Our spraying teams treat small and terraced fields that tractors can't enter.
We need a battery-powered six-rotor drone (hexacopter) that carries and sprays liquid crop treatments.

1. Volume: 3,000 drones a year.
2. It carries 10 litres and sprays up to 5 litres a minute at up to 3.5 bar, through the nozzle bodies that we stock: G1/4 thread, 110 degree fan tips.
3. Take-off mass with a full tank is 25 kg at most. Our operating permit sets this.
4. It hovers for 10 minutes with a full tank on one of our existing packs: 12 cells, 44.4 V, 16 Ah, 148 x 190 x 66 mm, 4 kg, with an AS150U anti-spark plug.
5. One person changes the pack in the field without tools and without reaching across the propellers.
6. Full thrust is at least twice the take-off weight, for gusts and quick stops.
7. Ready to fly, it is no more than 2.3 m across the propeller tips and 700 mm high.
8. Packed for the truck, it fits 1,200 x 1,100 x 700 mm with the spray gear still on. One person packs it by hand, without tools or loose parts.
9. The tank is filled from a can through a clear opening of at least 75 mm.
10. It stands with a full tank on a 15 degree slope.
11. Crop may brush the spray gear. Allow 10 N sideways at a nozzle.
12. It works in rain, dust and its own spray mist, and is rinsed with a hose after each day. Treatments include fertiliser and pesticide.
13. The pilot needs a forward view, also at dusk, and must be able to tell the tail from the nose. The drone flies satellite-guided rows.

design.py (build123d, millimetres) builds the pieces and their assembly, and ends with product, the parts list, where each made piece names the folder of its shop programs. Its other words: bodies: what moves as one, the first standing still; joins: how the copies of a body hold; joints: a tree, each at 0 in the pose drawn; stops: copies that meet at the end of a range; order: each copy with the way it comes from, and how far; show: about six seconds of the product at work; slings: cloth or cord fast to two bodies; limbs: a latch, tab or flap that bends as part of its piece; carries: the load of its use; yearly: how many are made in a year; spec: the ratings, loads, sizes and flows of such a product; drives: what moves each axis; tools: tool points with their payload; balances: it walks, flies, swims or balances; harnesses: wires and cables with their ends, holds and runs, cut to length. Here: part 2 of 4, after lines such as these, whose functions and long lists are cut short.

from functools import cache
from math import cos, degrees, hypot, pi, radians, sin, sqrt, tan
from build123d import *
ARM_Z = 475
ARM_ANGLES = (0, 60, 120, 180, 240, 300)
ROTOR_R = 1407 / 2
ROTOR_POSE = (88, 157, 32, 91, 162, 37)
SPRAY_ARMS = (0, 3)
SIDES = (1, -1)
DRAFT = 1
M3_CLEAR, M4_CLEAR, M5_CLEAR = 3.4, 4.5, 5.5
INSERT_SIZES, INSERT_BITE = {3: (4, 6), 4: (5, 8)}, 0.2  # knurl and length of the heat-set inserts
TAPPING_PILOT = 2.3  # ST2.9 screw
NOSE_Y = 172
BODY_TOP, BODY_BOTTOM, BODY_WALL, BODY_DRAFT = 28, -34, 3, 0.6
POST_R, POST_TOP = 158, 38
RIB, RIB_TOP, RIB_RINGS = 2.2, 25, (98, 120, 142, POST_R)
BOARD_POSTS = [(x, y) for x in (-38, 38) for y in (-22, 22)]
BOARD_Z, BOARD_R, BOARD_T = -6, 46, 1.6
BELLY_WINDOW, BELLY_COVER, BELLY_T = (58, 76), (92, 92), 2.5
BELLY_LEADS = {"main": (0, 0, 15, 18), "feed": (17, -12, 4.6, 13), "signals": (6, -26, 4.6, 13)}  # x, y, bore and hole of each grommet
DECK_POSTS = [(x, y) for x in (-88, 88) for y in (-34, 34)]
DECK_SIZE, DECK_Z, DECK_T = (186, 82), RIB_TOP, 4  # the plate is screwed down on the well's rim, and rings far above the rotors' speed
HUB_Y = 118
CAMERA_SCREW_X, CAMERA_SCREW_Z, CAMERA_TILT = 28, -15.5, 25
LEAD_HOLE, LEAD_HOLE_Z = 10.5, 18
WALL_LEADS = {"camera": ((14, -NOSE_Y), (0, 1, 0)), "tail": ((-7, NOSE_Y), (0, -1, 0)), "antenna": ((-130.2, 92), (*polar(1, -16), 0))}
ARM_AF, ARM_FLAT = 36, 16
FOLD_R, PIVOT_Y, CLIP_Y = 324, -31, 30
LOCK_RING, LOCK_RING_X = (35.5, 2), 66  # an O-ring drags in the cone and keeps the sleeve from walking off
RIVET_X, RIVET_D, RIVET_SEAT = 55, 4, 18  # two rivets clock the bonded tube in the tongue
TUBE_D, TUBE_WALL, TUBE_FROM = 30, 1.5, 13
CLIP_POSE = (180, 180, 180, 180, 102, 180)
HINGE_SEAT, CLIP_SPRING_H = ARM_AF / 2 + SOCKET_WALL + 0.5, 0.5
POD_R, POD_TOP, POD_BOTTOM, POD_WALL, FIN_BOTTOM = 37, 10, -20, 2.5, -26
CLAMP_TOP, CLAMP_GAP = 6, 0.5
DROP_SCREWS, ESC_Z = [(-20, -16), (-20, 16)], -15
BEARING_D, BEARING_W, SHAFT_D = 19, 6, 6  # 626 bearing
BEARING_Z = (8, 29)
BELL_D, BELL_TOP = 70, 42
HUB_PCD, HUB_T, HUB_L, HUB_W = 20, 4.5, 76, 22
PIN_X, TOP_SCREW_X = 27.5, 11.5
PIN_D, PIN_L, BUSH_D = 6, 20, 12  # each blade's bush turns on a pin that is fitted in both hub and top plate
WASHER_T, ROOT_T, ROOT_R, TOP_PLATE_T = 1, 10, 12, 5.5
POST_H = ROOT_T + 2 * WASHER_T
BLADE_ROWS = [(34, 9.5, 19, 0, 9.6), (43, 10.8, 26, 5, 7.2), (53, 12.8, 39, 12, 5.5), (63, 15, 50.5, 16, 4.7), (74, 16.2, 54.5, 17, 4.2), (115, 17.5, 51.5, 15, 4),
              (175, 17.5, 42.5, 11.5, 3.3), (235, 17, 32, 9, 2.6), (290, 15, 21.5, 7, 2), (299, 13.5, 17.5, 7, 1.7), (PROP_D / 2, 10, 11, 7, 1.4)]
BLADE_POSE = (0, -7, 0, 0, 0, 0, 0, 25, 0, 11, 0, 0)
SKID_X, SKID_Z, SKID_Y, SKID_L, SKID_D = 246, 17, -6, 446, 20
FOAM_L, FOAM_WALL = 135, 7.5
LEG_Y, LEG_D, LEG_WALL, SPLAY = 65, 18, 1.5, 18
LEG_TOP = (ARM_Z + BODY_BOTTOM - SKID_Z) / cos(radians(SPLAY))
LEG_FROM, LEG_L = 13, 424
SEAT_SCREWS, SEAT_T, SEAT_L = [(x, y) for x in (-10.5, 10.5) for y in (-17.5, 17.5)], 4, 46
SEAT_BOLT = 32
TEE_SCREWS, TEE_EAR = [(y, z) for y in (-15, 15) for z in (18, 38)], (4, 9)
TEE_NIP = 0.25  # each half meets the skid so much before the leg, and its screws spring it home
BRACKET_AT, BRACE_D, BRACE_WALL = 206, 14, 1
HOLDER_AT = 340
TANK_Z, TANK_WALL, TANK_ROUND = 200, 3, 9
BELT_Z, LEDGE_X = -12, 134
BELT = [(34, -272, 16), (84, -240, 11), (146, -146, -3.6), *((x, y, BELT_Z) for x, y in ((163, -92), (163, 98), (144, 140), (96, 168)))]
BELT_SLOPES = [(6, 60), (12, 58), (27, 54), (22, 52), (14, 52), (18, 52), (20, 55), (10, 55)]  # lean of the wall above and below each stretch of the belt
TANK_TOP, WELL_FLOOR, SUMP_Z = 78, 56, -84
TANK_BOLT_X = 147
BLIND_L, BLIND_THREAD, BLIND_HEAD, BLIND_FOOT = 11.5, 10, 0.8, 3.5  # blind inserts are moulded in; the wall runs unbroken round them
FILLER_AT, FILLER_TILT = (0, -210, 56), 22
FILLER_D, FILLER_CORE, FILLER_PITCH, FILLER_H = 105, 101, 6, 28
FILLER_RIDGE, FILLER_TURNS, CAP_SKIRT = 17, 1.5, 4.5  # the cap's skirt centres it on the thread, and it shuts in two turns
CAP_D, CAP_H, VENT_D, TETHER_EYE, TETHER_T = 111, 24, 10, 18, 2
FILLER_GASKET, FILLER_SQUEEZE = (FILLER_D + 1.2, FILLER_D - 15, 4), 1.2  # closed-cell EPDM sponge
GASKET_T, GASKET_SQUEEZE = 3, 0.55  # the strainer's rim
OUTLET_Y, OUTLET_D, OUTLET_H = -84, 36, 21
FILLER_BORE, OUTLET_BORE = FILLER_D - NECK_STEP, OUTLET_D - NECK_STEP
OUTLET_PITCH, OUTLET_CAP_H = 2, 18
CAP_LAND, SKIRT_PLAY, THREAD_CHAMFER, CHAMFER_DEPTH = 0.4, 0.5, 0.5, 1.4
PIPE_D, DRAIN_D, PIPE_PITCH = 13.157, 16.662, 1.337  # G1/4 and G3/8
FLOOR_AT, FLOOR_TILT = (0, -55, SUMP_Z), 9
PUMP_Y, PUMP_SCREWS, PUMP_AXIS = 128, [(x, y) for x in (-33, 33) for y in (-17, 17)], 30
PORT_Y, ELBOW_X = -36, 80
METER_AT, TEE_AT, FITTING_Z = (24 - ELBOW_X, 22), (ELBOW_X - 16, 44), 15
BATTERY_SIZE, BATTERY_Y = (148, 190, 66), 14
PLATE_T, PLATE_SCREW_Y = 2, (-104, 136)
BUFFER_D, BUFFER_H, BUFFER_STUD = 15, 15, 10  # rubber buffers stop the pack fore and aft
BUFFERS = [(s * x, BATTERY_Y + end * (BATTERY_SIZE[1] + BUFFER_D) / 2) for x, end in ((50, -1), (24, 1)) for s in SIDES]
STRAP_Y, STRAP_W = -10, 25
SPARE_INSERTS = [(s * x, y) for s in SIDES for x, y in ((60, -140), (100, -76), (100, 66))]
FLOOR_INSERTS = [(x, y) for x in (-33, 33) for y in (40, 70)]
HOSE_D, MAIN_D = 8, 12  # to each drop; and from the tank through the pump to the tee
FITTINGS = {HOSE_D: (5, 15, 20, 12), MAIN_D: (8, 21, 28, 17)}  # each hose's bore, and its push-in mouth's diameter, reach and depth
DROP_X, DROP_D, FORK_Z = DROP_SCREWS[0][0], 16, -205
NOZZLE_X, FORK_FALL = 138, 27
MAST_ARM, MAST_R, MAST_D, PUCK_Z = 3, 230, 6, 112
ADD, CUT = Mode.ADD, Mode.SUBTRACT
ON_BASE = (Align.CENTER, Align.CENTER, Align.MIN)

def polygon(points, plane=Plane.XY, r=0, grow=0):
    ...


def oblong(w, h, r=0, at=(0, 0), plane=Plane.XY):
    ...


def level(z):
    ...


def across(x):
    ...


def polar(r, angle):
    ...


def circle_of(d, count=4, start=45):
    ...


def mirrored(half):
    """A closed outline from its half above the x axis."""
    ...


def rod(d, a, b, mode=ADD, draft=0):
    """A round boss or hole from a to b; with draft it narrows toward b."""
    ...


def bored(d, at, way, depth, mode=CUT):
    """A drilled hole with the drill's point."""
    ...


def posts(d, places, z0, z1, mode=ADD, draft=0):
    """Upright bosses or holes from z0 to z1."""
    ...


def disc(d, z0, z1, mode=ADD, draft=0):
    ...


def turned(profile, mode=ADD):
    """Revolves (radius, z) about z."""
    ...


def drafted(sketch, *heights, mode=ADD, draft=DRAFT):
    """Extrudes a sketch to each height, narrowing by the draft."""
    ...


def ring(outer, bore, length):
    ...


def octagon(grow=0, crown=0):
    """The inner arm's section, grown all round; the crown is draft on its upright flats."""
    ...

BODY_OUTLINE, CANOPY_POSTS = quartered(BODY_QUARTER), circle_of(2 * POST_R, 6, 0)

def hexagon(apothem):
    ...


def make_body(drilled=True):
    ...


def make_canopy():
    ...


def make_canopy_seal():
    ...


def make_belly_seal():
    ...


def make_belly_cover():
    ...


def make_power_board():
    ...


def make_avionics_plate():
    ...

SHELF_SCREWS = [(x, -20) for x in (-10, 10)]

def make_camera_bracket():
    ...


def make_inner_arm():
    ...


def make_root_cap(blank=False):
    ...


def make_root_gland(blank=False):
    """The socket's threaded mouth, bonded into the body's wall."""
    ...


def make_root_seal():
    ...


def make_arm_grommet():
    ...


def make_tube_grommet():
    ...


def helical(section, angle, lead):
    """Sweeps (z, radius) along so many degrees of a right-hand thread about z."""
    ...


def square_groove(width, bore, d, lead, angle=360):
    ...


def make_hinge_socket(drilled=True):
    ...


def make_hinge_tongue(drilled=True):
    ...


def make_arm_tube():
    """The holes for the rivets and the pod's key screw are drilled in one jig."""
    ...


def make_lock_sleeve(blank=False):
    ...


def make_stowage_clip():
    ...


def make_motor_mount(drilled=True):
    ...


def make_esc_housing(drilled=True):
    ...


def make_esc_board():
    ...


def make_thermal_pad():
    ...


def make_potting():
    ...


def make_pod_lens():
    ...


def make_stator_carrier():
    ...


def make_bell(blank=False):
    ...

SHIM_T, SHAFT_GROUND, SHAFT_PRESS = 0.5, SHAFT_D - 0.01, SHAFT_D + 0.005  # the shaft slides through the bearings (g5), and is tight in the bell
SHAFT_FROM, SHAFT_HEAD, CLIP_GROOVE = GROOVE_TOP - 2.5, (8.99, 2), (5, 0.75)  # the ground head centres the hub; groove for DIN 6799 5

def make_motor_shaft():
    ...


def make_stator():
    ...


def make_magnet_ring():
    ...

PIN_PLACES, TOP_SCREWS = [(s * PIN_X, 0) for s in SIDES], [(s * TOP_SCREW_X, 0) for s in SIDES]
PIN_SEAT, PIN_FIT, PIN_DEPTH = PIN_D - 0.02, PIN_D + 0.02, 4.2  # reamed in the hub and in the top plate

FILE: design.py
HUB_PILOT, TOP_THREAD = (9, 3), 9
HUB_BLOCK, TOP_RIB = (2 * TOP_SCREW_X + 7, 7.6), (HUB_L - 9, 12, 1.5)


def make_prop_hub():
    top = HUB_T + POST_H
    with BuildPart() as hub:
        extrude(oblong(HUB_L, HUB_W, HUB_W), HUB_T)
        extrude(oblong(*HUB_BLOCK, HUB_W), top)
        disc(HUB_PILOT[0], 0, HUB_PILOT[1], CUT)
        posts(M3_CLEAR, circle_of(HUB_PCD), 0, HUB_T, CUT)
        posts(PIN_SEAT, PIN_PLACES, 0, HUB_T, CUT)
        posts(2.5, TOP_SCREWS, 0, top, CUT)
        posts(3, TOP_SCREWS, top, top - TOP_THREAD, CUT)
    return hub.part


def make_top_plate():
    with BuildPart() as plate:
        extrude(oblong(HUB_L, HUB_W - 2, HUB_W), TOP_PLATE_T - TOP_RIB[2])
        extrude(oblong(*TOP_RIB[:2], HUB_W), TOP_PLATE_T)
        posts(PIN_FIT, PIN_PLACES, 0, PIN_DEPTH, CUT)
        posts(M3_CLEAR, TOP_SCREWS, 0, TOP_PLATE_T, CUT)
    return plate.part


def make_blade_bush():
    return ring(BUSH_D, PIN_D + 0.04, ROOT_T)


def aerofoil(row, steps=8):
    """Upper and lower line of a blade's section, from the leading edge back; each edge keeps a land of 0.9."""
    _, ahead, chord, pitch, thick = row
    upper, lower = [], []
    for k in range(steps + 1):
        u = (1 - cos(radians(180 * k / steps))) / 2
        y = ahead - u * chord * cos(radians(pitch))
        middle = y * tan(radians(pitch)) + (0.16 * chord * u * (1 - u) if pitch > 5 else 0)
        half = 0.45 + (thick / 2 - 0.45) * 2.6 * sqrt(u) * (1 - u)
        upper.append((y, middle + half))
        lower.append((y, middle - half))
    return upper, lower


def blade_section(row):
    upper, lower = aerofoil(row)
    with BuildSketch(across(row[0] - PIN_X)) as section:
        with BuildLine():
            Spline(*upper)
            Line(upper[-1], lower[-1])
            Spline(*lower[::-1])
            Line(lower[0], upper[0])
        make_face()
    return section.sketch


@cache
def make_blade(hand):
    """hand: 1 turns anticlockwise seen from above, -1 clockwise."""
    with BuildPart() as blade:
        for rows in (BLADE_ROWS[:5], BLADE_ROWS[4:9], BLADE_ROWS[8:]):  # shank, wing and tip
            loft([blade_section(row) for row in rows])
        for s in SIDES:
            disc(2 * ROOT_R, 0, s * ROOT_T / 2, draft=DRAFT)
        disc(BUSH_D, -ROOT_T, ROOT_T, CUT)
        for y, length in ((4, 13), (-2.5, 11)):  # the shank is cored out from below, in the bush's lee
            drafted(oblong(length, 2, 1, (BUSH_D / 2 + 1 + length / 2, y), level(-ROOT_T / 2 - 0.5)), ROOT_T / 2 + 1.5, mode=CUT)
        split(bisect_by=across(0.3 - ROOT_R), keep=Keep.TOP)  # a flat for the gate
        if hand < 0:
            mirror(about=Plane.XZ, mode=Mode.REPLACE)
    return blade.part


# Landing gear; z runs up the leg, and x outward

LEG_UP = Vector(sin(radians(SPLAY)), 0, cos(radians(SPLAY)))  # the vertical, as a leg sees it
COLLAR_H, COLLAR_EAR, COLLAR_SCREW_X = 24, 5, 16.5
SEAT_PAD = 12.4


def make_tube(d, wall, length, holes=()):
    """holes: diameter, place along the tube, way across, and whether it passes both walls."""
    with BuildPart() as tube:
        add(ring(d, d - 2 * wall, length))
        for size, z, way, through in holes:
            rod(size, Vector(0, 0, z) - Vector(way) * d, Vector(0, 0, z) + Vector(way) * d * through, CUT)
    return tube.part


LEG_HOLES = [(3.2, LEG_TOP - SEAT_BOLT - LEG_FROM, (0, 1, 0), True)]
BRACE_L, BRACE_SOCKET = 2 * (LEG_Y - 11.5), 25
DROP_FROM, DROP_SCREW, DROP_WALL, DROP_SEAT = FIN_BOTTOM - 5, 14, 3, DROP_D + 0.25
DROP_L = DROP_FROM - FORK_Z
DROP_HOLES = [(3, z, (0, -1, 0), False) for z in (DROP_SCREW, DROP_L - DROP_SCREW)]


def make_leg():
    return make_tube(LEG_D, LEG_WALL, LEG_L, LEG_HOLES)


def make_skid():
    return make_tube(SKID_D, LEG_WALL, SKID_L)


def make_brace():
    return make_tube(BRACE_D, BRACE_WALL, BRACE_L)


def make_skid_sleeve():
    return make_tube(2 * SKID_Z, FOAM_WALL, FOAM_L)


def make_drop_tube():
    return make_tube(DROP_D, DROP_WALL, DROP_L, DROP_HOLES)


SEAT_FACE = Plane((0, 0, 0), x_dir=(LEG_UP.Z, 0, -LEG_UP.X), z_dir=LEG_UP)
SEAT_STOP = LEG_FROM + LEG_L - LEG_TOP + 0.1


def make_leg_seat(drilled=True):
    with BuildPart() as seat:
        drafted(oblong(36, 45, 5, plane=level(-14)), 24)
        split(bisect_by=SEAT_FACE.offset(-SEAT_T), keep=Keep.TOP)
        disc(25, 6, -SEAT_L, draft=0.8)
        drafted(oblong(7.5, 2 * SEAT_PAD + 0.65), -SEAT_BOLT - 6, draft=0.6)
        loft([oblong(33, 2.6, plane=level(3)), oblong(22, 1.8, plane=level(-SEAT_L + 8))])
        split(bisect_by=SEAT_FACE, keep=Keep.BOTTOM)
        disc(LEG_D - 2, SEAT_STOP, 8, CUT, DRAFT)
        if drilled:
            bored(LEG_D + 0.25, (0, 0, -SEAT_L), (0, 0, 1), SEAT_L + SEAT_STOP)
            rod(M3_CLEAR, (0, -20, -SEAT_BOLT), (0, 20, -SEAT_BOLT), CUT)
            for at in SEAT_SCREWS:
                rod(M4_CLEAR, SEAT_FACE.from_local_coords((*at, 0)), SEAT_FACE.from_local_coords((*at, -SEAT_T)), CUT)
        else:
            disc(LEG_D, -SEAT_L, SEAT_STOP, CUT, 0.6)
    return seat.part


def make_tee_half():
    leg, skid, wall, reach, top = LEG_D / 2, SKID_D / 2, 3, 22, 46
    with BuildPart() as half:
        turned([(0, 0), (leg + wall, 0), (leg + wall, top), (0, top + 0.5)])
        revolve(polygon([(0, -reach - 0.5), (skid + wall, -reach), (skid + wall, reach), (0, reach + 0.5)]), Axis.Y)
        for y, z in TEE_SCREWS:
            drafted(oblong(11, 8, 3.5, (y * 0.9, z), across(0)), TEE_EAR[y < 0])
        split(bisect_by=across(CLAMP_GAP), keep=Keep.TOP)
        disc(LEG_D, 0, top + 1, CUT)
        rod(SKID_D, (-TEE_NIP, -30, 0), (-TEE_NIP, 30, 0), CUT)
        for y, z in TEE_SCREWS:
            rod(TAPPING_PILOT + 0.1 if y < 0 else M3_CLEAR, (0, y, z), (10, y, z), CUT, 0.6)
    return half.part


def leg_collar():
    disc(LEG_D + 7, -COLLAR_H / 2, COLLAR_H / 2)
    drafted(oblong(12, COLLAR_H - 2, 4, (COLLAR_SCREW_X - 1.5, 0), Plane.XZ), COLLAR_EAR, -COLLAR_EAR)


def leg_collar_bore(screws):
    disc(LEG_D, -COLLAR_H, COLLAR_H, CUT)
    for s in SIDES:
        disc(LEG_D + 0.8, s * COLLAR_H / 2, s * (COLLAR_H / 2 - 1.5), CUT, 25)
    extrude(oblong(20, 1.4, 0, (COLLAR_SCREW_X, 0)), COLLAR_H, both=True, mode=CUT)
    for z in screws:
        for s in SIDES:
            rod(M3_CLEAR, (COLLAR_SCREW_X, s * COLLAR_EAR, z), (COLLAR_SCREW_X, 0, z), CUT, DRAFT)


def on_leg(sx, sy, along=0):
    """A leg's own frame, so far up from the skid."""
    return Pos(sx * SKID_X, sy * LEG_Y, SKID_Z) * Rot(0, 0, 90 - 90 * sx) * Rot(0, -SPLAY, 0) * Pos(0, 0, along)


TAB_T = 4.5
TAB = on_leg(1, 0, BRACKET_AT).inverse() * Pos(TANK_BOLT_X, 0, TANK_Z + BLIND_HEAD)
BRACKET_SCREWS = (-5.5, 5.5)


def make_tank_bracket(hand, drilled=True):
    """hand: the side, along y, of the brace's socket."""
    side = Plane(TAB * Rot(90, 0, 0))
    with BuildPart() as bracket:
        leg_collar()
        drafted(polygon([(-8, 0), (31, 0), (31, TAB_T), (-8, TAB_T)], side), 8.5, -8.5, draft=0.55)
        drafted(polygon([(8, TAB_T - 1), (27, TAB_T - 1), (22, 17), (20, 17)], side), 1.6, -1.6)
        rod(BRACE_D + 5.5, (0, 5, 0), (0, BRACE_SOCKET, 0), draft=DRAFT)
        rod(BRACE_D + 0.5, (0, BRACE_SOCKET, 0), (0, LEG_Y - BRACE_L / 2 - 0.1, 0), CUT, 0.6)
        leg_collar_bore(BRACKET_SCREWS)
        if drilled:
            rod(M5_CLEAR, TAB.position, TAB.position + LEG_UP * TAB_T, CUT)
        if hand < 0:
            mirror(about=Plane.XZ, mode=Mode.REPLACE)
    return bracket.part


PLUG_X, PLUG_SIZE, PLUG_SCREW_Z, HOLDER_W = -23, (14, 28), 19, 7  # panel socket for an AS150U plug


def make_plug_holder():
    with BuildPart() as holder:
        leg_collar()
        drafted(oblong(PLUG_SIZE[0] + 7, PLUG_SIZE[1] + 6, 4, (PLUG_X, 0), Plane.XZ), HOLDER_W, -HOLDER_W)
        drafted(oblong(5, COLLAR_H - 2, 0, (-12, 0), Plane.XZ), 2, -2)
        for s in SIDES:
            drafted(oblong(7, 8, 3, (PLUG_X, s * PLUG_SCREW_Z), Plane.XZ), HOLDER_W, -HOLDER_W)
        for s in SIDES:
            drafted(oblong(*(size + 0.6 for size in PLUG_SIZE), 2, (PLUG_X, 0), Plane.XZ.offset(s * HOLDER_W)), -s * HOLDER_W, mode=CUT)
            for up in SIDES:
                rod(TAPPING_PILOT + 0.1, (PLUG_X, s * HOLDER_W, up * PLUG_SCREW_Z), (PLUG_X, 0, up * PLUG_SCREW_Z), CUT, 0.6)
        leg_collar_bore([0])
    return holder.part


# Drops and antenna

DROP_PAD, EYE_TOP, EYE_T, LUG_HALF = DROP_D / 2 + 3.6, 3 - FORK_FALL, 12, 7


def make_drop_socket(drilled=True):
    flange, length = FIN_BOTTOM - DROP_FROM, 40
    with BuildPart() as socket:
        drafted(oblong(26, 42, 6), -flange)
        disc(DROP_D + 7.5, 0, -length, draft=DRAFT)
        drafted(oblong(7, 2 * DROP_PAD + 0.35), -flange - DROP_SCREW - 5, draft=0.6)
        disc(DROP_SEAT, -flange, -length, CUT, -0.55)
        posts(M3_CLEAR, [(0, y) for _, y in DROP_SCREWS], 0, -flange, CUT)
        if drilled:
            rod(M3_CLEAR, (0, 0, -flange - DROP_SCREW), (0, 20, -flange - DROP_SCREW), CUT)
    return socket.part


def fork_top(x):
    return -FORK_FALL * (0.4 * abs(x) / NOZZLE_X + 0.6 * (x / NOZZLE_X) ** 2)


FORK_TEE_LUG, FORK_BOSS = (16, 18), (-12, 24)


def make_drop_fork(drilled=True):
    stations, depth, half = [8.5, 33, 57, 81, 105, NOZZLE_X - 7], 11, 7.5
    with BuildPart() as fork:
        for s in SIDES:
            arm = [(s * x, fork_top(x)) for x in stations] + [(s * x, fork_top(x) - depth) for x in reversed(stations)]
            drafted(polygon(arm, Plane.XZ), half, -half)
            for a, b in zip([11, *stations[1:]], [*stations[1:-1], stations[-1] - 3]):
                bay = [(s * x, fork_top(x) - down) for x, down in ((a + 1, 2.4), (b - 1, 2.4), (b - 1, depth - 2.4), (a + 1, depth - 2.4))]
                for face in SIDES:
                    drafted(polygon(bay, Plane.XZ.offset(face * half)), -face * (half - 1.2), mode=CUT)
            drafted(polygon([(s * 10, -2), (s * 30, -4), (s * 10, 12)], Plane.XZ), 1.2, -1.2)
        disc(DROP_D + 7, *FORK_BOSS)
        for s in SIDES:
            rod(7, (0, 0, DROP_SCREW), (0, s * DROP_PAD, DROP_SCREW), draft=DRAFT)
        drafted(oblong(10, 7, 3, (FORK_TEE_LUG[0] - 1.5, FORK_TEE_LUG[1]), Plane.XZ), LUG_HALF, -LUG_HALF)
        for s in SIDES:
            rod(TAPPING_PILOT + 0.1, (FORK_TEE_LUG[0], s * LUG_HALF, FORK_TEE_LUG[1]), (FORK_TEE_LUG[0], 0, FORK_TEE_LUG[1]), CUT, 0.6)
        eyes = [(s * NOZZLE_X, 0) for s in SIDES]
        posts(21, eyes, EYE_TOP, EYE_TOP - EYE_T)
        posts(13.5, eyes, EYE_TOP, EYE_TOP - EYE_T, CUT)
        disc(DROP_SEAT, 0, FORK_BOSS[1], CUT, -0.55)
        disc(DROP_D + 0.6, FORK_BOSS[0], -2.5, CUT, DRAFT)
        if drilled:
            rod(M3_CLEAR, (0, 0, DROP_SCREW), (0, 20, DROP_SCREW), CUT)
    return fork.part


FOOT_W, FOOT_SCREW_Z, MAST_FROM = 12, -26, ARM_AF / 2 + 3


def make_mast_foot(drilled=True):
    with BuildPart() as foot:
        drafted(polygon(octagon(3), across(0)), FOOT_W / 2, -FOOT_W / 2)
        drafted(oblong(2 * COLLAR_EAR, 12, 0, (0, FOOT_SCREW_Z + 1), across(0)), FOOT_W / 2, -FOOT_W / 2, draft=0.55)
        disc(FOOT_W - 0.5, MAST_FROM - 1, MAST_FROM + 20)
        disc(MAST_D + 0.2, MAST_FROM, MAST_FROM + 20, CUT, -0.55)
        extrude(polygon(octagon(), across(0)), FOOT_W, both=True, mode=CUT)
        extrude(oblong(1.6, 20, 0, (0, FOOT_SCREW_Z), across(0)), FOOT_W, both=True, mode=CUT)
        if drilled:
            rod(M3_CLEAR, (0, -10, FOOT_SCREW_Z), (0, 10, FOOT_SCREW_Z), CUT)
    return foot.part


# Tank

FILLER = Pos(FILLER_AT) * Rot(FILLER_TILT, 0, 0)
TANK_FLOOR = Pos(FLOOR_AT) * Rot(FLOOR_TILT, 0, 0) * Rot(0, 180, 0)  # z points out of the sloping floor
OUTLET = Pos(0, OUTLET_Y, SUMP_Z) * Rot(0, 180, 0)


def facet(at, heading, rise):
    """A face through a point, by the compass heading and the rise of its outward normal."""
    return Vector(at), Vector(*polar(cos(radians(rise)), heading), sin(radians(rise)))


def pebble(facets, radius, grow=0):
    """The solid inside the facets and their mirror images in x, its edges rounded, and grown all round."""
    planes = {tuple(round(v, 4) for v in (s * at.X, at.Y, at.Z, s * n.X, n.Y, n.Z)) for at, n in facets for s in SIDES[: 1 + (abs(n.X) > 1e-6)]}
    with BuildPart() as solid:
        Box(900, 900, 900)
        for plane in sorted(planes):
            split(bisect_by=Plane(plane[:3], z_dir=plane[3:]).offset(-radius), keep=Keep.BOTTOM)
        offset(amount=radius + grow, kind=Kind.ARC)
    return solid.part


@cache
def tank_form(inset=0):
    """The tank's outside, or with an inset the room in it."""
    belt = [Vector(0, *BELT[0][1:]), *map(Vector, BELT), Vector(0, *BELT[-1][1:])]
    facets = [facet((0, 0, TANK_TOP), 0, 90), facet((0, 0, SUMP_Z), 0, -90), facet(FLOOR_AT, 90, FLOOR_TILT - 90), facet(FILLER_AT, -90, 90 - FILLER_TILT)]
    for a, b, (over, under) in zip(belt, belt[1:], BELT_SLOPES):
        out = (b - a).cross(Vector(0, 0, 1)).normalized()
        facets += [(a + Vector(0, 0, up), out.rotate(Axis((0, 0, 0), a - b), rise)) for up, rise in ((0, 2), (0, -2), (12, over), (-10, -under))]
    well = [facet((0, 0, WELL_FLOOR), 0, -90), facet((82, 0, WELL_FLOOR), 0, -15), facet((0, -120, WELL_FLOOR), -90, -15)]
    notch = [facet((0, 0, WELL_FLOOR + 4), 0, -90), *(facet((0, STRAP_Y + s * 26, WELL_FLOOR), s * 90, -25) for s in SIDES)]
    channel = [facet(Vector(FLOOR_AT) + Vector(0, 0, 7), -90, 90 - FLOOR_TILT), facet((19, 0, SUMP_Z + 16), 0, 25), facet((0, -28, SUMP_Z + 10), -90, 25), facet((0, 26, SUMP_Z + 20), 90, 25)]
    ledge = [facet((0, 0, 0), 0, -90), facet((60, 0, 0), 0, -12), facet((50, -104, 0), -60, -15), facet((50, 104, 0), 60, -15)]
    recess = [facet((0, 0, 14), 0, -90), facet((72, 0, 14), 0, -12), *(facet((60, STRAP_Y + s * 20, 14), s * 70, -12) for s in SIDES)]
    flank = [facet((0, 0, 4), 0, -90), facet((0, BELT[-1][1] - 4, 0), -90, -BELT_SLOPES[-1][0]), facet((118, BELT[-1][1] - 4, 0), -45, -18)]  # on each side of the back's raised panel
    with BuildPart() as form:
        add(pebble(facets, TANK_ROUND, -inset))
        for hollow in (well, notch, channel):
            add(pebble(hollow, 5, inset), mode=CUT)
        for hollow in (ledge, recess, flank):
            side = pebble(hollow, 5, inset)
            with Locations(*((s * (LEDGE_X + 60), 0) for s in SIDES)):
                add(side, mode=CUT)
    return form.part


def tank_inserts():
    """Each blind insert's thread and place; z points out of the tank."""
    over, under = BELT_SLOPES[-1]
    back, slope = (Pos(0, BELT[-1][1], BELT_Z + up) * Rot(rise - 90, 0, 0) * Pos(0, along) for up, rise, along in ((12, over, -25), (-10, -under, 31)))
    return [*((5, Pos(sx * TANK_BOLT_X, sy * LEG_Y, 0)) for sx in SIDES for sy in SIDES),
            *((4, TANK_FLOOR * Pos(x, PUMP_Y + y)) for x, y in PUMP_SCREWS),
            *((4, TANK_FLOOR * Pos(at)) for at in (METER_AT, TEE_AT, *FLOOR_INSERTS)),
            *((4, Pos(x, y, WELL_FLOOR)) for x, y in (*((0, y) for y in PLATE_SCREW_Y), *BUFFERS)),
            *((4, Pos(x, y, TANK_TOP)) for x, y in SPARE_INSERTS),
            *((4, face * Pos(at)) for face in (back, slope) for at in PUMP_SCREWS)]


@cache
def insert_shank(d):
    """What lies in the tank's wall: a hexagon against turning, and a foot against pulling out."""
    with BuildPart() as shank:
        extrude(polygon(hexagon(d / 2 + 1), level(-BLIND_L)), BLIND_L + BLIND_HEAD)
        disc(d + 5, -BLIND_L, BLIND_FOOT - BLIND_L)
    return shank.part


@cache
def insert_boss(d):
    """The wall as it melts on round an insert."""
    r, foot, step, end = d / 2 + 1.2 + TANK_WALL, d / 2 + 2.5 + TANK_WALL, BLIND_FOOT - BLIND_L, -BLIND_L - TANK_WALL
    with BuildPart() as boss:
        turned([(0, -1.5), (r + 0.8, -1.5), (r + 0.2, step + 3), (foot - 0.1, step + 0.8), (foot + 0.1, end + 2.2), (foot - 2, end), (0, end)])
    return boss.part


def make_tank():
    with BuildPart() as tank:
        add(tank_form())
        add(tank_form(TANK_WALL), mode=CUT)
        add([place * insert_boss(d) for d, place in tank_inserts()])
        add([place * insert_shank(d) for d, place in tank_inserts()], mode=CUT)
        for d, place in ((FILLER_BORE, FILLER), (OUTLET_BORE, OUTLET)):
            with Locations(place):
                Cylinder(d / 2, 2 * TANK_WALL + 2, mode=CUT)
    return tank.part


def neck_foot(bore):
    """The spigot by which a neck is spin-welded into the tank."""
    r = bore / 2
    return [(r - 2.3, 2.5), (r - 2.4, 0), (r - 2.3, -TANK_WALL), (r - 0.3, -TANK_WALL), (r - 0.05, 0)]


def make_outlet_neck(blank=False):
    """As a blank it has draft and stock for the thread."""
    r, stock = OUTLET_D / 2, 0.2 * blank
    with BuildPart() as neck:
        turned([*neck_foot(OUTLET_BORE), (r + 3, 0), (r + 3, 2.5), (r + stock * (1 + OUTLET_H / 16), 2.5), (r + stock, OUTLET_H - THREAD_CHAMFER),
                (r + stock - CHAMFER_DEPTH, OUTLET_H), (r - 3.6, OUTLET_H), (r - 3.6 - OUTLET_H / 80, 2.5)])
    return neck.part


def make_filler_neck():
    r, crest = FILLER_CORE / 2, FILLER_D / 2
    ridge = helical([(-1.35, r - 0.3), (-0.85, crest), (0.85, crest), (1.35, r - 0.3)], 180, FILLER_PITCH)
    with BuildPart() as neck:
        turned([*neck_foot(FILLER_BORE), (crest + 2.5, 0), (crest + 2.5, 2.1), (r, 2.5), (r, FILLER_H - 0.5), (r - 0.5, FILLER_H), (r - 2.7, FILLER_H), (r - 3.1, 2.5)])
        for k in range(round(2 * FILLER_TURNS)):
            add(Pos(0, 0, FILLER_RIDGE + k * FILLER_PITCH / 2) * Rot(0, 0, 180 * k) * ridge)
    return neck.part


def cap_bore(d, depth, pitch, blank, skirt=0):
    """A cap's threaded bore with its run-out, and a plain skirt at its mouth; as a blank it has draft and stock."""
    minor = d / 2 - 0.54 * pitch
    if blank:
        disc(2 * minor - 0.3, 0, depth, CUT, 0.6)
    else:
        turned([(0, 0), (d / 2, 0), (d / 2, depth - 1.5 * pitch), (d / 2 + 0.1, depth - 1.5 * pitch), (d / 2 + 0.1, depth - CAP_LAND), (minor, depth - CAP_LAND),
                (minor, depth), (0, depth)], CUT)
        if skirt:
            disc(d + SKIRT_PLAY, 0, skirt, CUT)


CAP_DEPTH, CAP_BORE, CAP_GROOVE = CAP_H - 4, FILLER_CORE + 0.6, (3, FILLER_D + 0.6)  # the groove's width and diameter
CAP_Z = FILLER_H + FILLER_GASKET[2] - FILLER_SQUEEZE - CAP_DEPTH
CAP_GROOVE_FROM = FILLER_RIDGE - CAP_Z + 0.2
CAP_MOUTH, CAP_RELIEF = CAP_GROOVE[1] + 0.2, (CAP_DEPTH - CAP_LAND - 4, CAP_DEPTH - CAP_LAND)
CAP_INSIDE = [(CAP_MOUTH / 2, 0), (CAP_MOUTH / 2, CAP_SKIRT), (CAP_BORE / 2, CAP_SKIRT), (CAP_BORE / 2, CAP_DEPTH)]


def make_filler_cap(blank=False):
    fields = 3
    groove = square_groove(CAP_GROOVE[0], CAP_BORE, CAP_GROOVE[1], FILLER_PITCH)
    with BuildSketch(level(CAP_H)) as sunk:
        Circle(CAP_D / 2 - 9)
        Circle(19, mode=CUT)
        with PolarLocations(CAP_D / 4, fields, 90):
            Rectangle(CAP_D / 2, 15, mode=CUT)
        fillet(sunk.vertices(), 4)
    with BuildPart() as cap:
        disc(CAP_D, 0, CAP_H, draft=DRAFT)
        chamfer(cap.edges().sort_by(Axis.Z)[-1], 2)
        for k in range(12):
            drafted(oblong(4, 13, 1.5, (CAP_D / 2 - 0.3, 0), Plane.XY.rotated((0, 0, 30 * k))), CAP_H - 4)
        extrude(sunk.sketch, -1.5, mode=CUT)
        disc(TETHER_EYE - 0.6, CAP_H, CAP_H + TETHER_T + 0.4)
        if blank:
            disc(CAP_MOUTH - 0.3, 0, CAP_SKIRT, CUT, DRAFT)
            disc(CAP_BORE - 0.2, 0, CAP_DEPTH, CUT, 0.6)
        else:
            turned([(0, 0), *CAP_INSIDE, (0, CAP_DEPTH)], CUT)
            add([Pos(0, 0, CAP_GROOVE_FROM + (k - 1 / 12) * FILLER_PITCH) * Rot(0, 0, -30) * groove for k in range(-1, 2)], mode=CUT)
            disc(CAP_MOUTH, *CAP_RELIEF, CUT)
        disc(VENT_D, CAP_DEPTH, CAP_H + 3, CUT)
    return cap.part


def make_outlet_cap(blank=False):
    with BuildPart() as cap:
        disc(OUTLET_D + 6, 0, OUTLET_CAP_H, draft=DRAFT)
        for k in range(10):
            drafted(oblong(3, 5, 1, (OUTLET_D / 2 + 2.8, 0), Plane.XY.rotated((0, 0, 36 * k))), OUTLET_CAP_H - 1)
        disc(24, OUTLET_CAP_H, OUTLET_CAP_H + 5, draft=DRAFT)
        cap_bore(OUTLET_D, OUTLET_CAP_H - 3, OUTLET_PITCH, blank)
        disc(14.5 if blank else DRAIN_D, OUTLET_CAP_H - 3, OUTLET_CAP_H + 5, CUT, DRAFT * blank)
    return cap.part


def make_tether():
    """A rubber strap with an eye under the vent and a slotted collar round the neck, as it lies when fitted."""
    low, high, out, band = 2.5, CAP_Z + CAP_H + 0.2, -CAP_D / 2 - 4, CAP_Z - 1
    middle = (low + band) / 2
    with BuildPart() as tether:
        with BuildSketch(across(0)):
            with Locations((out, (low + high + TETHER_T) / 2)):
                Circle((high - low + TETHER_T) / 2)
                Circle((high - low - TETHER_T) / 2, mode=CUT)
                Rectangle(60, 60, align=(Align.MIN, Align.CENTER), mode=CUT)
        extrude(amount=6, both=True)
        for s in SIDES:  # the collar's ears, and the screw through them
            extrude(oblong(4, 11, 1, (s * 9, out + 1), level(low)), band - low)
            rod(5.5, (s * 11, out - 1, middle), (s * 14, out - 1, middle))
        rod(3, (-11, out - 1, middle), (11, out - 1, middle))
        for z, top, bore, d in ((low, band, FILLER_CORE + 0.6, CAP_D - 3), (high, high + TETHER_T, TETHER_EYE, TETHER_EYE + 9)):
            extrude(oblong(12, -out, 0, (0, out / 2), level(z)), TETHER_T)
            disc(d, z, top)
            disc(bore, z, top, CUT)
        extrude(oblong(30, 3, 1.5, (0, middle), across(0)), CAP_D, both=True, mode=CUT)
    return tether.part


BATTERY_PLATE = mirrored([(-114, 60), (-102, 75), (116, 75), (116, 34), (150, 20)])
BATTERY_PLATE = [(y, x) for x, y in BATTERY_PLATE]
PLATE_SLOTS = [*(((s * 14, y), (s * 46, y + 22), 5) for s in SIDES for y in range(-84, 70, 17)),
               *(((x, y - 15), (x, y + 15), 3) for x in (-67, -59, 0, 59, 67) for y in (-64, 4, 72))]


def slot(a, b, width):
    with BuildSketch() as sketch:
        SlotCenterPoint(((a[0] + b[0]) / 2, (a[1] + b[1]) / 2), b, width)
    return sketch.sketch


def make_battery_plate():
    with BuildPart() as plate:
        extrude(polygon(BATTERY_PLATE, r=6), PLATE_T)
        extrude([slot(*each).face() for each in PLATE_SLOTS], PLATE_T, mode=CUT)
        posts(M5_CLEAR, [(0, y) for y in PLATE_SCREW_Y] + BUFFERS, 0, PLATE_T, CUT)
    return plate.part


# Bought parts

CAP_HEADS, BUTTON_HEADS, LOCK_NUTS = {3: (5.5, 2.5), 4: (7, 3), 5: (8.5, 4)}, {3: (5.7, 1.65, 2), 4: (7.6, 2.2, 2.5), 5: (9.5, 2.75, 3)}, {3: (5.5, 2.4, 4), 4: (7, 3.2, 5)}


def make_cap_screw(d, length):
    head, key = CAP_HEADS[d]
    with BuildPart() as screw:
        turned([(0, -length), (d / 2, -length), (d / 2, 0), (head / 2, 0), (head / 2, d * 0.9), (head / 2 - d * 0.1, d), (0, d)])
        extrude(polygon(hexagon(key / 2), level(d)), -d * 0.55, mode=CUT)
    return screw.part


def make_button_screw(d, length):
    head, height, key = BUTTON_HEADS[d]
    with BuildPart() as screw:
        turned([(0, -length), (d / 2, -length), (d / 2, 0), (head / 2, 0), (head / 2, height * 0.15), (head * 0.42, height * 0.55), (key * 0.62, height), (0, height)])
        extrude(polygon(hexagon(key / 2), level(height)), -height * 0.6, mode=CUT)
    return screw.part


def make_tapping_screw(length):
    with BuildPart() as screw:
        turned([(0, -length), (0.3, -length), (1.45, 2.3 - length), (1.45, 0), (2.75, 0), (2.75, 1.4), (1.8, 2.4), (0, 2.4)])
        for size in ((3, 0.7), (0.7, 3)):
            extrude(oblong(*size, plane=level(2.4)), -1.3, mode=CUT)
    return screw.part


def make_lock_nut(d):
    flats, body, height = LOCK_NUTS[d]
    with BuildPart() as nut:
        extrude(polygon(hexagon(flats / 2)), body)
        disc(flats - 0.4, body, height, draft=14)
        disc(d, 0, height, CUT)
    return nut.part


def make_insert(d):
    knurl, length = INSERT_SIZES[d]
    with BuildPart() as insert:
        disc(knurl, 0, -length, draft=0.55)
        disc(d, 0, -length, CUT)
    return insert.part


def make_blind_insert(d):
    with BuildPart() as insert:
        disc(d + 5, 0, BLIND_HEAD)
        add(insert_shank(d))
        disc(d, BLIND_HEAD, -BLIND_THREAD, CUT)
    return insert.part


def make_blind_rivet():
    """As set, with its bulb inside the tube."""
    r, grip = RIVET_D / 2, RIVET_SEAT - TUBE_D / 2 + TUBE_WALL
    with BuildPart() as rivet:
        turned([(1, 1.2), (r, 1.1), (RIVET_D, 0.4), (RIVET_D, 0), (r, 0), (r, -grip - 0.15), (r + 0.9, -grip - 0.35), (r + 0.9, -grip - 1.6), (r, -grip - 2.6), (1, -grip - 2.6)])
    return rivet.part


def make_o_ring(bore, cord):
    with BuildPart() as seal:
        Torus((bore + cord) / 2, cord / 2)
    return seal.part


def make_buffer():
    with BuildPart() as buffer:
        turned([(0, -BUFFER_STUD), (2, -BUFFER_STUD), (2, 0), (BUFFER_D / 2, 0), (BUFFER_D / 2, BUFFER_H - 1.5), (BUFFER_D / 2 - 1.5, BUFFER_H), (0, BUFFER_H)])
    return buffer.part


def make_pin(d, length):
    with BuildPart() as pin:
        disc(d, 0, length)
        chamfer(pin.edges().filter_by(GeomType.CIRCLE), 0.3)
    return pin.part


def make_spring_washer(outer, bore, thick, height):
    """Bowed to its fitted height; its middle lies on z = 0."""
    rise = height - thick
    with BuildPart() as washer:
        with BuildSketch(Plane.XZ):
            with BuildLine():
                for z in (0, thick):
                    ThreePointArc((-outer / 2, z + rise), (0, z), (outer / 2, z + rise))
                for s in SIDES:
                    Line((s * outer / 2, rise), (s * outer / 2, height))
            make_face()
        extrude(amount=outer, both=True)
        add(Pos(0, 0, -1) * ring(outer - 0.02, bore, height + 2), mode=Mode.INTERSECT)
    return washer.part


def make_e_clip():
    with BuildPart() as clip:
        add(ring(11, CLIP_GROOVE[0], 0.7))
        extrude(polygon(mirrored([(0, 2.05), (2, 2.05), (6, 3.6)])), 0.7, mode=CUT)
    return clip.part


def make_thumb_screw():
    with BuildPart() as screw:
        turned([(0, -8), (2, -8), (2, 0), (5, 0), (5, 8), (7, 8), (7, 16), (6, 17), (0, 17)])
    return screw.part


def make_grommet(bore, hole, wall):
    r, seat = bore / 2, hole / 2
    with BuildPart() as grommet:
        turned([(r, 2), (seat + 0.4, 2), (seat + 1, 0), (seat, 0), (seat, -wall), (seat + 1, -wall), (seat, -wall - 2), (r, -wall - 2)])
    return grommet.part


def make_skid_plug():
    r = SKID_D / 2 - LEG_WALL
    with BuildPart() as plug:
        turned([(0, 0), (r - 2.2, 0), (r - 2.2, -12), (r - 1, -12), (r - 1, 0), (13, 0), (13, 2), (11, 4), (0, 4)])
        for z in (-4, -7, -10):  # thin ribs that fold back in the tube
            disc(2 * r + 0.6, z, z - 0.8)
    return plug.part


def make_case(size, ports=()):
    """A closed unit; each port is its side along y, its place across, its height, and its width and height."""
    with BuildPart() as case:
        extrude(oblong(*size[:2], 3), size[2])
        chamfer(case.edges().group_by(Axis.Z)[-1], min(1, size[2] / 8))
        for side, x, z, w, h in ports:
            with Locations((x, side * size[1] / 2, z)):
                Box(w, 8, h, mode=CUT)
    return case.part


def make_battery():
    with BuildPart() as pack:
        Box(*BATTERY_SIZE, align=ON_BASE)
        fillet(pack.edges(), 5)
    return pack.part


BRACE_AT = on_leg(1, 0, BRACKET_AT).position
PLATE_Z = WELL_FLOOR + BLIND_HEAD
BATTERY_Z = TANK_Z + PLATE_Z + PLATE_T

def make_strap():
    thick, side, top = 1.5, BATTERY_SIZE[0] / 2, BATTERY_Z + BATTERY_SIZE[2]
    end = (BRACE_AT.X + 5, BRACE_AT.Z + 5)
    half = [(side - 2.7, top), end, (end[0] + 1, end[1] + 1), (side - 2.1, top + thick)]
    with BuildPart() as strap:
        extrude(polygon([*half, *((-x, z) for x, z in reversed(half))], Plane.XZ), STRAP_W / 2, both=True)
        for s in SIDES:
            for d, mode in ((BRACE_D + 2 * thick, ADD), (BRACE_D, CUT)):
                rod(d, (s * BRACE_AT.X, -STRAP_W / 2, BRACE_AT.Z), (s * BRACE_AT.X, STRAP_W / 2, BRACE_AT.Z), mode)
    return strap.part


SOCKET_L, SOCKET_FLANGE, PLUG_L = 22, 3, 26


def make_main_socket():
    with BuildPart() as socket:
        extrude(oblong(*PLUG_SIZE, 3), -SOCKET_L)
        extrude(oblong(PLUG_SIZE[0] + 2, 2 * PLUG_SCREW_Z + 8, 5), SOCKET_FLANGE)
        extrude(oblong(*(size - 3 for size in PLUG_SIZE), 2, plane=level(SOCKET_FLANGE)), -12, mode=CUT)
        posts(M3_CLEAR, [(0, s * PLUG_SCREW_Z) for s in SIDES], 0, SOCKET_FLANGE, CUT)
    return socket.part


def make_main_plug():
    with BuildPart() as plug:
        extrude(oblong(*PLUG_SIZE, 3), PLUG_L)
        extrude(oblong(*(size - 2.98 for size in PLUG_SIZE), 2), -11)
    return plug.part


CAMERA_BACK, CAMERA_AXIS = -10, 15


def make_camera():
    front, lamp_x = CAMERA_BACK - 30, 35
    with BuildPart() as camera:
        extrude(oblong(44, 2 * CAMERA_AXIS, 4, (0, CAMERA_AXIS), Plane.XZ.offset(-CAMERA_BACK)), CAMERA_BACK - front)
        chamfer(camera.edges().group_by(Axis.Y)[0], 2)
        rod(18, (0, front, CAMERA_AXIS), (0, front - 5, CAMERA_AXIS), draft=10)
        rod(11, (0, front - 5, CAMERA_AXIS), (0, front - 3, CAMERA_AXIS), CUT, 30)
        extrude(oblong(2 * lamp_x, 16, 0, (0, CAMERA_AXIS), Plane.XZ.offset(4 - CAMERA_BACK)), 18)
        for s in SIDES:
            rod(25, (s * lamp_x, CAMERA_BACK - 1, CAMERA_AXIS), (s * lamp_x, front, CAMERA_AXIS))
            rod(19, (s * lamp_x, front, CAMERA_AXIS), (s * lamp_x, front + 3, CAMERA_AXIS), CUT, 40)
        posts(3, SHELF_SCREWS, 0, 6, CUT)
    return camera.part


def make_puck():
    with BuildPart() as puck:
        turned([(0, 0), (MAST_D / 2 + 0.05, 0), (MAST_D / 2 + 0.05, -12), (5, -12), (7, -2), (20, 0), (27, 4), (28, 8), (26, 12), (19, 14.5), (18, 13.8), (17, 14.8), (0, 16)])
    return puck.part


def make_tail_lamp():
    with BuildPart() as lamp:
        drafted(polygon([(-17, 12), (17, 12), (13, -12), (-13, -12)], r=3), 9, draft=15)
    return lamp.part


def make_vent():
    r, below = VENT_D / 2 + 0.02, TETHER_T + 4.4
    with BuildPart() as vent:
        turned([(1, 7), (14, 7), (15, 6), (15, 0), (r, 0), (r, -below), (r + 0.5, -below), (r - 0.5, -below - 3), (r - 1.3, -below - 3), (r - 1.3, 4), (1, 4)])
    return vent.part


def make_strainer():
    with BuildPart() as strainer:
        turned([(9.6, 0), (OUTLET_D / 2 - 1.3, 0), (OUTLET_D / 2 - 1.3, -GASKET_T), (10.2, -GASKET_T), (9, -17), (0, -17), (0, -16.4), (8.4, -16.4)])
        with Locations((0, 0, -10)), PolarLocations(9, 10):  # windows for the mesh
            Box(4, 3.5, 10, mode=CUT)
    return strainer.part


MOUTH, MAIN_MOUTH, MAIN_DEPTH = FITTINGS[HOSE_D][2], *FITTINGS[MAIN_D][2:]
ELBOW_RISE, DRAIN_RISE, TEE_EAR_AT, TANK_TEE_EAR = 13, 17, (16, 14), (-16, 14)
X_AXIS, Y_AXIS, Z_AXIS = Vector(1, 0, 0), Vector(0, 1, 0), Vector(0, 0, 1)


def push_in(at, mouths, reach=None):
    """Push-in mouths that are joined at a point; each is its way and its hose."""
    at = Vector(at)
    bore, body = FITTINGS[max(hose for _, hose in mouths)][:2]
    with Locations(at):
        Sphere(body / 2 - 0.3)
    for way, hose in mouths:
        d, end = FITTINGS[hose][1], reach or FITTINGS[hose][2]
        rod(d - 3, at, at + way * end)
        rod(d, at + way * (body / 2 + 0.5), at + way * (end - 3.5))
        rod(d, at + way * (end - 2), at + way * end)
    with Locations(at):
        Sphere(bore / 2 + 1.1, mode=CUT)
    for way, hose in mouths:
        end = reach or FITTINGS[hose][2]
        rod(hose, at + way * end, at + way * (end - FITTINGS[hose][3]), CUT)
        rod(FITTINGS[hose][0], at + way * end, at + way * 2, CUT)


def make_elbow():
    with BuildPart() as elbow:
        push_in((0, 0, 0), [(-X_AXIS, MAIN_D), (-Y_AXIS, MAIN_D)])
    return elbow.part


STUD_L, DRAIN_STUD, NOZZLE_PORT, DRAIN_SEAL_T, DRAIN_SQUEEZE = 19, 10, 10, 2, 0.4


def make_stud_elbow(hose, pipe, stud, rise):
    bore, body = FITTINGS[hose][:2]
    with BuildPart() as elbow:
        extrude(polygon(hexagon(body / 2 + 1)), 4.5)
        disc(pipe, 0, -stud)
        disc(hose + 3, 0, rise - 2)
        push_in((0, 0, rise), [(X_AXIS, hose)])
        disc(bore - 0.2, -stud, rise - 2, CUT)
    return elbow.part


def make_hose_tee(inlet, ear):
    with BuildPart() as tee:
        extrude(oblong(abs(ear[0]), ear[1], 0, (ear[0] / 2, ear[1] / 2)), 1.5, both=True)
        posts(9, [ear], -FITTING_Z, 3)
        posts(4.3, [ear], -FITTING_Z, 3, CUT)
        push_in((0, 0, 0), [(X_AXIS, HOSE_D), (-X_AXIS, HOSE_D), (Y_AXIS, inlet)])
    return tee.part


METER_REACH, METER_EAR = 35, 24


def make_flow_meter():
    with BuildPart() as meter:
        disc(34, -FITTING_Z, 11)
        disc(22, 11, 13)
        extrude(oblong(22, 11, 5.5, (METER_EAR - 5.5, 0), level(-FITTING_Z)), 3)
        posts(M4_CLEAR, [(METER_EAR, 0)], -FITTING_Z, 0, CUT)
        push_in((0, 0, 0), [(Y_AXIS, MAIN_D), (-Y_AXIS, MAIN_D)], METER_REACH)
    return meter.part


PORT_REACH, PUMP_FOOT, PUMP_END = 42, 5, 55
PUMP_HOLE, PUMP_WASHER = 5.5, (9, 4.3, 0.8)  # wide holes under ISO 7089 washers take up the tank's shrinkage


def make_pump():
    with BuildPart() as pump:
        rod(50, (0, -10, PUMP_AXIS), (0, PUMP_END, PUMP_AXIS))
        chamfer(pump.edges().sort_by(Axis.Y)[-1], 1.5)
        extrude(oblong(52, 52, 9, (0, PUMP_AXIS), Plane.XZ.offset(8)), 44)
        extrude(oblong(40, 34, 5, (0, PUMP_AXIS + 4), Plane.XZ.offset(52)), 16)
        extrude(oblong(32, 34, 10, (0, -30), level(PUMP_AXIS + 26)), 3)
        posts(4.5, [(x, y - 30) for x, y in circle_of(25, 5, -90)], PUMP_AXIS + 29, PUMP_AXIS + 30.5, draft=20)  # the valve cover's screws
        for s in SIDES:
            extrude(oblong(12, 74, 3, (s * PUMP_SCREWS[-1][0], 10)), PUMP_FOOT)
            for y in (0, 32):
                extrude(oblong(14, 8, 0, (s * 25, y)), PUMP_AXIS)
            rod(5, (s * 28, -10, PUMP_AXIS - 4), (s * 28, 46, PUMP_AXIS - 4))
        posts(PUMP_HOLE, PUMP_SCREWS, 0, PUMP_FOOT, CUT)
        posts(M4_CLEAR, [(x, y + 25) for x, y in PUMP_SCREWS], 0, PUMP_FOOT, CUT)
        posts(PUMP_WASHER[0] + 1.6, PUMP_SCREWS, PUMP_FOOT, 2 * PUMP_AXIS, CUT)
        push_in((0, PORT_Y, FITTING_Z), [(X_AXIS, MAIN_D), (-X_AXIS, MAIN_D)], PORT_REACH)
        rod(36.1, (0, -4.05, PUMP_AXIS), (0, 46.05, PUMP_AXIS), CUT)
    return pump.part


def make_nozzle():
    with BuildPart() as nozzle:
        turned([(0, 0), (9.5, 0), (9.5, -14), (7.5, -16), (7.5, -24), (11, -27), (11, -42), (16, -44), (17, -52), (15, -58), (8, -60), (6, -67), (0, -67)])
        rod(20, (0, 0, -33), (0, 22, -33))
        extrude(oblong(42, 5, 2, plane=level(-46)), -10)
        disc(PIPE_D, 0, -NOZZLE_PORT, CUT)
        disc(5, 0, -63, CUT)
        disc(1, 0, -67, CUT)
        extrude(oblong(14, 1.4, plane=level(-67)), 2, mode=CUT)
    return nozzle.part


# Places

BODY, TANK, FLIP = Pos(0, 0, ARM_Z), Pos(0, 0, TANK_Z), Rot(180, 0, 0)
ALONG_X, TO_REAR, TO_NOSE = Rot(0, 90, 0), Rot(-90, 0, 0), Rot(90, 0, 0)
ARMS = [BODY * Rot(0, 0, angle) for angle in ARM_ANGLES]
HINGES = [arm * Pos(FOLD_R, 0) for arm in ARMS]
CLIPS = [hinge * Pos(0, CLIP_Y) * Rot(0, 0, pose) for hinge, pose in zip(HINGES, CLIP_POSE)]
PODS = [arm * Pos(ROTOR_R, 0) for arm in ARMS]
ROTORS = [pod * Rot(0, 0, pose - angle) for pod, pose, angle in zip(PODS, ROTOR_POSE, ARM_ANGLES)]
HUBS = [rotor * Pos(0, 0, BELL_TOP) for rotor in ROTORS]
ROOTS = [HUBS[k // 2] * Rot(0, 0, 180 * (k % 2)) * Pos(PIN_X, 0, HUB_T + POST_H / 2) * Rot(0, 0, pose) for k, pose in enumerate(BLADE_POSE)]
LEGS = [(sx, sy) for sx in SIDES for sy in SIDES]
SEATS = [on_leg(*leg, LEG_TOP) for leg in LEGS]
TEES = [on_leg(*leg) * Rot(0, 0, turn) * Pos(TEE_NIP, 0) for leg in LEGS for turn in (0, 180)]
SKIDS = [Pos(sx * SKID_X, SKID_Y, SKID_Z) for sx in SIDES]
SKID_ENDS = [skid * turn * Pos(0, 0, SKID_L / 2) for skid in SKIDS for turn in (TO_REAR, TO_NOSE)]
HOLDER = on_leg(1, 1, HOLDER_AT)
MAIN_SOCKET = HOLDER * Pos(PLUG_X, HOLDER_W) * TO_REAR
MAST = ARMS[MAST_ARM] * Pos(MAST_R, 0)
CLAMPS = [*(on_leg(*leg, BRACKET_AT) * Pos(COLLAR_SCREW_X, 0, z) * Rot(0, 0, 90 - 90 * leg[0] * leg[1]) for leg in LEGS for z in BRACKET_SCREWS),
          HOLDER * Pos(COLLAR_SCREW_X, 0), MAST * Pos(0, 0, FOOT_SCREW_Z)]
DROPS = [PODS[arm] * Pos(DROP_X, 0) * Rot(0, 0, 180 - ARM_ANGLES[arm]) for arm in SPRAY_ARMS]
FORKS = [drop * Pos(0, 0, FORK_Z) for drop in DROPS]
FORK_TEES = [fork * Pos(0, -FITTING_Z - LUG_HALF, FORK_TEE_LUG[1] - TEE_EAR_AT[1]) * TO_NOSE for fork in FORKS]
EYES = [fork * Pos(s * NOZZLE_X, 0, EYE_TOP) * Rot(0, 0, -90 - 80 * s) for fork in FORKS for s in SIDES]
FLOOR, NECK, DRAIN = TANK * TANK_FLOOR * Pos(0, 0, BLIND_HEAD), TANK * FILLER, TANK * OUTLET
DRAIN_CAP = DRAIN * Pos(0, 0, OUTLET_H + GASKET_T - GASKET_SQUEEZE + 3 - OUTLET_CAP_H)
DRAIN_BOSS = DRAIN_CAP * Pos(0, 0, OUTLET_CAP_H + 5)
DRAIN_ELBOW = DRAIN_BOSS * Pos(0, 0, DRAIN_SEAL_T - DRAIN_SQUEEZE) * Rot(0, 0, -85)
PUMP = FLOOR * Pos(0, PUMP_Y)
METER = FLOOR * Pos(-ELBOW_X, METER_AT[1], FITTING_Z)
TANK_TEE = FLOOR * Pos(ELBOW_X, TEE_AT[1] - TANK_TEE_EAR[1], FITTING_Z)
ELBOWS = [PUMP * Pos(s * ELBOW_X, PORT_Y, FITTING_Z) * Rot(0, 90 - 90 * s, 0) for s in SIDES]
STUB_L = ELBOW_X - PORT_REACH - MAIN_MOUTH + 2 * MAIN_DEPTH
LINK_L = PUMP_Y + PORT_Y - METER_AT[1] - METER_REACH - MAIN_MOUTH + 2 * MAIN_DEPTH


def on_wall(turn, z):
    """On the leaning wall at the nose (0) or the tail (180): z points out, y up."""
    return BODY * Rot(0, 0, turn) * Pos(0, -NOSE_Y, BODY_TOP) * Rot(90 + BODY_DRAFT, 0, 0) * Pos(0, z - BODY_TOP)


NOSE, TAIL = on_wall(0, CAMERA_SCREW_Z), on_wall(180, LEAD_HOLE_Z - 5)
WALL_GROMMETS = [BODY * Plane((*at, LEAD_HOLE_Z), z_dir=-Vector(way)).location * Pos(0, 0, -0.1) for at, way in (WALL_LEADS["camera"], WALL_LEADS["antenna"])]
PUMP_GROMMETS = [BODY * Pos(*BELLY_LEADS[name][:2], BODY_BOTTOM) for name in ("feed", "signals")]
# Each unit's place and size, and its ports: side, place across, height, width, height of the mouth
ON_DECK = DECK_Z + DECK_T
AVIONICS = {
    "Flight controller": (BODY * Pos(0, 0, ON_DECK), (48, 72, 18), {
        **{f"M{k + 1}": (1, x, 9, 2.8, 8) for k, x in enumerate((6, 2, -2, -6, -10, 10))}, "CAN": (1, 18, 9, 6.6, 4.6), "LED": (1, -18, 9, 6.6, 4.6),
        "POW": (-1, 17, 9, 7.8, 4.6), "pump": (-1, 7, 9, 2.8, 8), "flow": (-1, 2, 9, 2.8, 8), "GPS": (-1, -7, 9, 9.1, 4.6), "RC": (-1, -18, 9, 2.8, 8)}),
    "Power module": (BODY * Pos(46, 0, ON_DECK), (36, 56, 15), {"out": (-1, -9, 8, 7.8, 4.6), "in": (-1, 8, 8, 10.6, 5.6)}),
    "Receiver": (BODY * Pos(-46, 0, ON_DECK), (38, 54, 13), {"RC": (-1, 10, 7, 2.8, 8), "camera": (-1, -8, 7, 6.6, 4.6)}),
    "CAN hub": (BODY * Pos(0, HUB_Y, RIB_TOP), (62, 44, 14), {"CAN": (-1, 22, 8, 6.6, 4.6), "in": (-1, -20, 8, 10.6, 5.6), "12V": (1, -20, 8, 4.1, 4.6)})}
TANK_INSERTS = {d: [TANK * place for thread, place in tank_inserts() if thread == d] for d in (4, 5)}


def spots(places, points, z, turn=Location()):
    """Each point at height z, in each place."""
    return [place * Pos(x, y, z) * turn for place in places for x, y in points]


def either_side(places, reach):
    """Pairs of places that face away from each other along y."""
    return [place * turn * Pos(0, 0, reach) for place in places for turn in (TO_REAR, TO_NOSE)]


ORIGIN = [(0, 0)]
UPPER_INSERTS = spots([BODY], CANOPY_POSTS, POST_TOP) + spots([BODY], DECK_POSTS, DECK_Z) + spots([BODY], BOARD_POSTS, BOARD_Z)
LOWER_INSERTS = spots([BODY], BOARD_POSTS, BODY_BOTTOM, FLIP)

if __name__ == "__main__":
    m3 = {length: make_cap_screw(3, length) for length in (8, 10, 12, 16, 25, 30)}
    tapping = {length: make_tapping_screw(length) for length in (13, 32)}
    button_m3, button_m4, nut_m3 = make_button_screw(3, 8), make_button_screw(4, 8), make_lock_nut(3)
    units = {name: at * make_case(size, ports.values()) for name, (at, size, ports) in AVIONICS.items()}
    body = make_body()
    canopy = make_canopy()
    canopy_seal = make_canopy_seal()
    belly_cover = make_belly_cover()
    belly_seal = make_belly_seal()
    main_grommet, pump_grommet = (make_grommet(*BELLY_LEADS[name][2:], BELLY_T) for name in ("main", "feed"))
    lead_grommet = make_grommet(3.5, LEAD_HOLE, BODY_WALL)
    power_board = make_power_board()
    avionics_plate = make_avionics_plate()
    camera_bracket = make_camera_bracket()
    camera = make_camera()
    tail_lamp = make_tail_lamp()
    insert, seat_insert = make_insert(3), make_insert(4)
    canopy_screw = make_button_screw(3, 10)
    root_gland = make_root_gland()
    root_seal = make_root_seal()
    root_cap = make_root_cap()
    arm_grommet = make_arm_grommet()
    tube_grommet = make_tube_grommet()
    inner_arm = make_inner_arm()
    arm_screw = make_button_screw(4, 10)
    hinge_socket = make_hinge_socket()
    hinge_tongue = make_hinge_tongue()
    pivot_bolt = make_cap_screw(4, 50)
    pivot_nut = make_lock_nut(4)
    lock_sleeve = make_lock_sleeve()
    stowage_clip = make_stowage_clip()
    clip_washer = make_spring_washer(11, 4.3, 0.25, CLIP_SPRING_H)
    arm_tube = make_arm_tube()
    tube_rivet = make_blind_rivet()
    sleeve_ring = make_o_ring(*LOCK_RING)
    motor_mount = make_motor_mount()
    esc_housing = make_esc_housing()
    esc_board = make_esc_board()
    thermal_pad = make_thermal_pad()
    potting = make_potting()
    esc_screw = make_button_screw(3, 6)
    pod_lens = make_pod_lens()
    stator_carrier = make_stator_carrier()
    bearing_outer_ring = ring(BEARING_D, 10.3, BEARING_W)
    bearing_inner_ring = ring(10.2, SHAFT_D, BEARING_W)
    bearing_spacer = ring(8, SHAFT_D + 0.1, BEARING_Z[1] - BEARING_Z[0] - BEARING_W)
    stator = make_stator()
    magnet_ring = make_magnet_ring()
    bell = make_bell()
    motor_shaft = make_motor_shaft()
    shaft_shim = ring(10, SHAFT_D + 0.1, SHIM_T)
    shaft_clip = make_e_clip()
    propeller_hub = make_prop_hub()
    blade_pin = make_pin(PIN_D, PIN_L)
    blade_bush = make_blade_bush()
    blade_washer = ring(18, PIN_D + 0.2, WASHER_T)
    blade_spring = make_spring_washer(16, PIN_D + 0.4, 0.4, WASHER_T)
    propeller_blade_ccw = make_blade(1)
    propeller_blade_cw = make_blade(-1)
    top_plate = make_top_plate()
    leg_seat = make_leg_seat()
    seat_screw = make_cap_screw(4, 10)
    leg = make_leg()
    tee_half = make_tee_half()
    skid = make_skid()
    skid_sleeve = make_skid_sleeve()
    skid_plug = make_skid_plug()
    tank_bracket_a = make_tank_bracket(-1)
    tank_bracket_b = make_tank_bracket(1)
    brace = make_brace()
    plug_holder = make_plug_holder()
    main_socket = make_main_socket()
    main_plug = make_main_plug()
    mast_foot = make_mast_foot()
    mast = make_pin(MAST_D, PUCK_Z - MAST_FROM)
    antenna_puck = make_puck()
    tank = make_tank()
    tank_insert_m5 = make_blind_insert(5)
    tank_insert_m4 = make_blind_insert(4)
    tank_bolt = make_button_screw(5, 12)
    filler_neck = make_filler_neck()
    filler_gasket = ring(*FILLER_GASKET)
    filler_cap = make_filler_cap()
    cap_tether = make_tether()
    vent = make_vent()
    outlet_neck = make_outlet_neck()
    strainer = make_strainer()
    outlet_cap = make_outlet_cap()
    drain_seal = ring(22, 16.7, DRAIN_SEAL_T)
    battery_plate = make_battery_plate()
    thumb_screw = make_thumb_screw()
    battery_buffer = make_buffer()
    battery = make_battery()
    battery_strap = make_strap()
    pump = make_pump()
    pump_armature = make_pin(36, 50)
    pump_screw = make_cap_screw(4, 12)
    pump_washer = ring(*PUMP_WASHER)
    flow_meter = make_flow_meter()
    elbow = make_elbow()
    port_hose = ring(MAIN_D, FITTINGS[MAIN_D][0], STUB_L)
    link_hose = ring(MAIN_D, FITTINGS[MAIN_D][0], LINK_L)
    hose_tee = make_hose_tee(HOSE_D, TEE_EAR_AT)
    reducing_tee = make_hose_tee(MAIN_D, TANK_TEE_EAR)
    tank_tee_screw = make_cap_screw(4, 25)
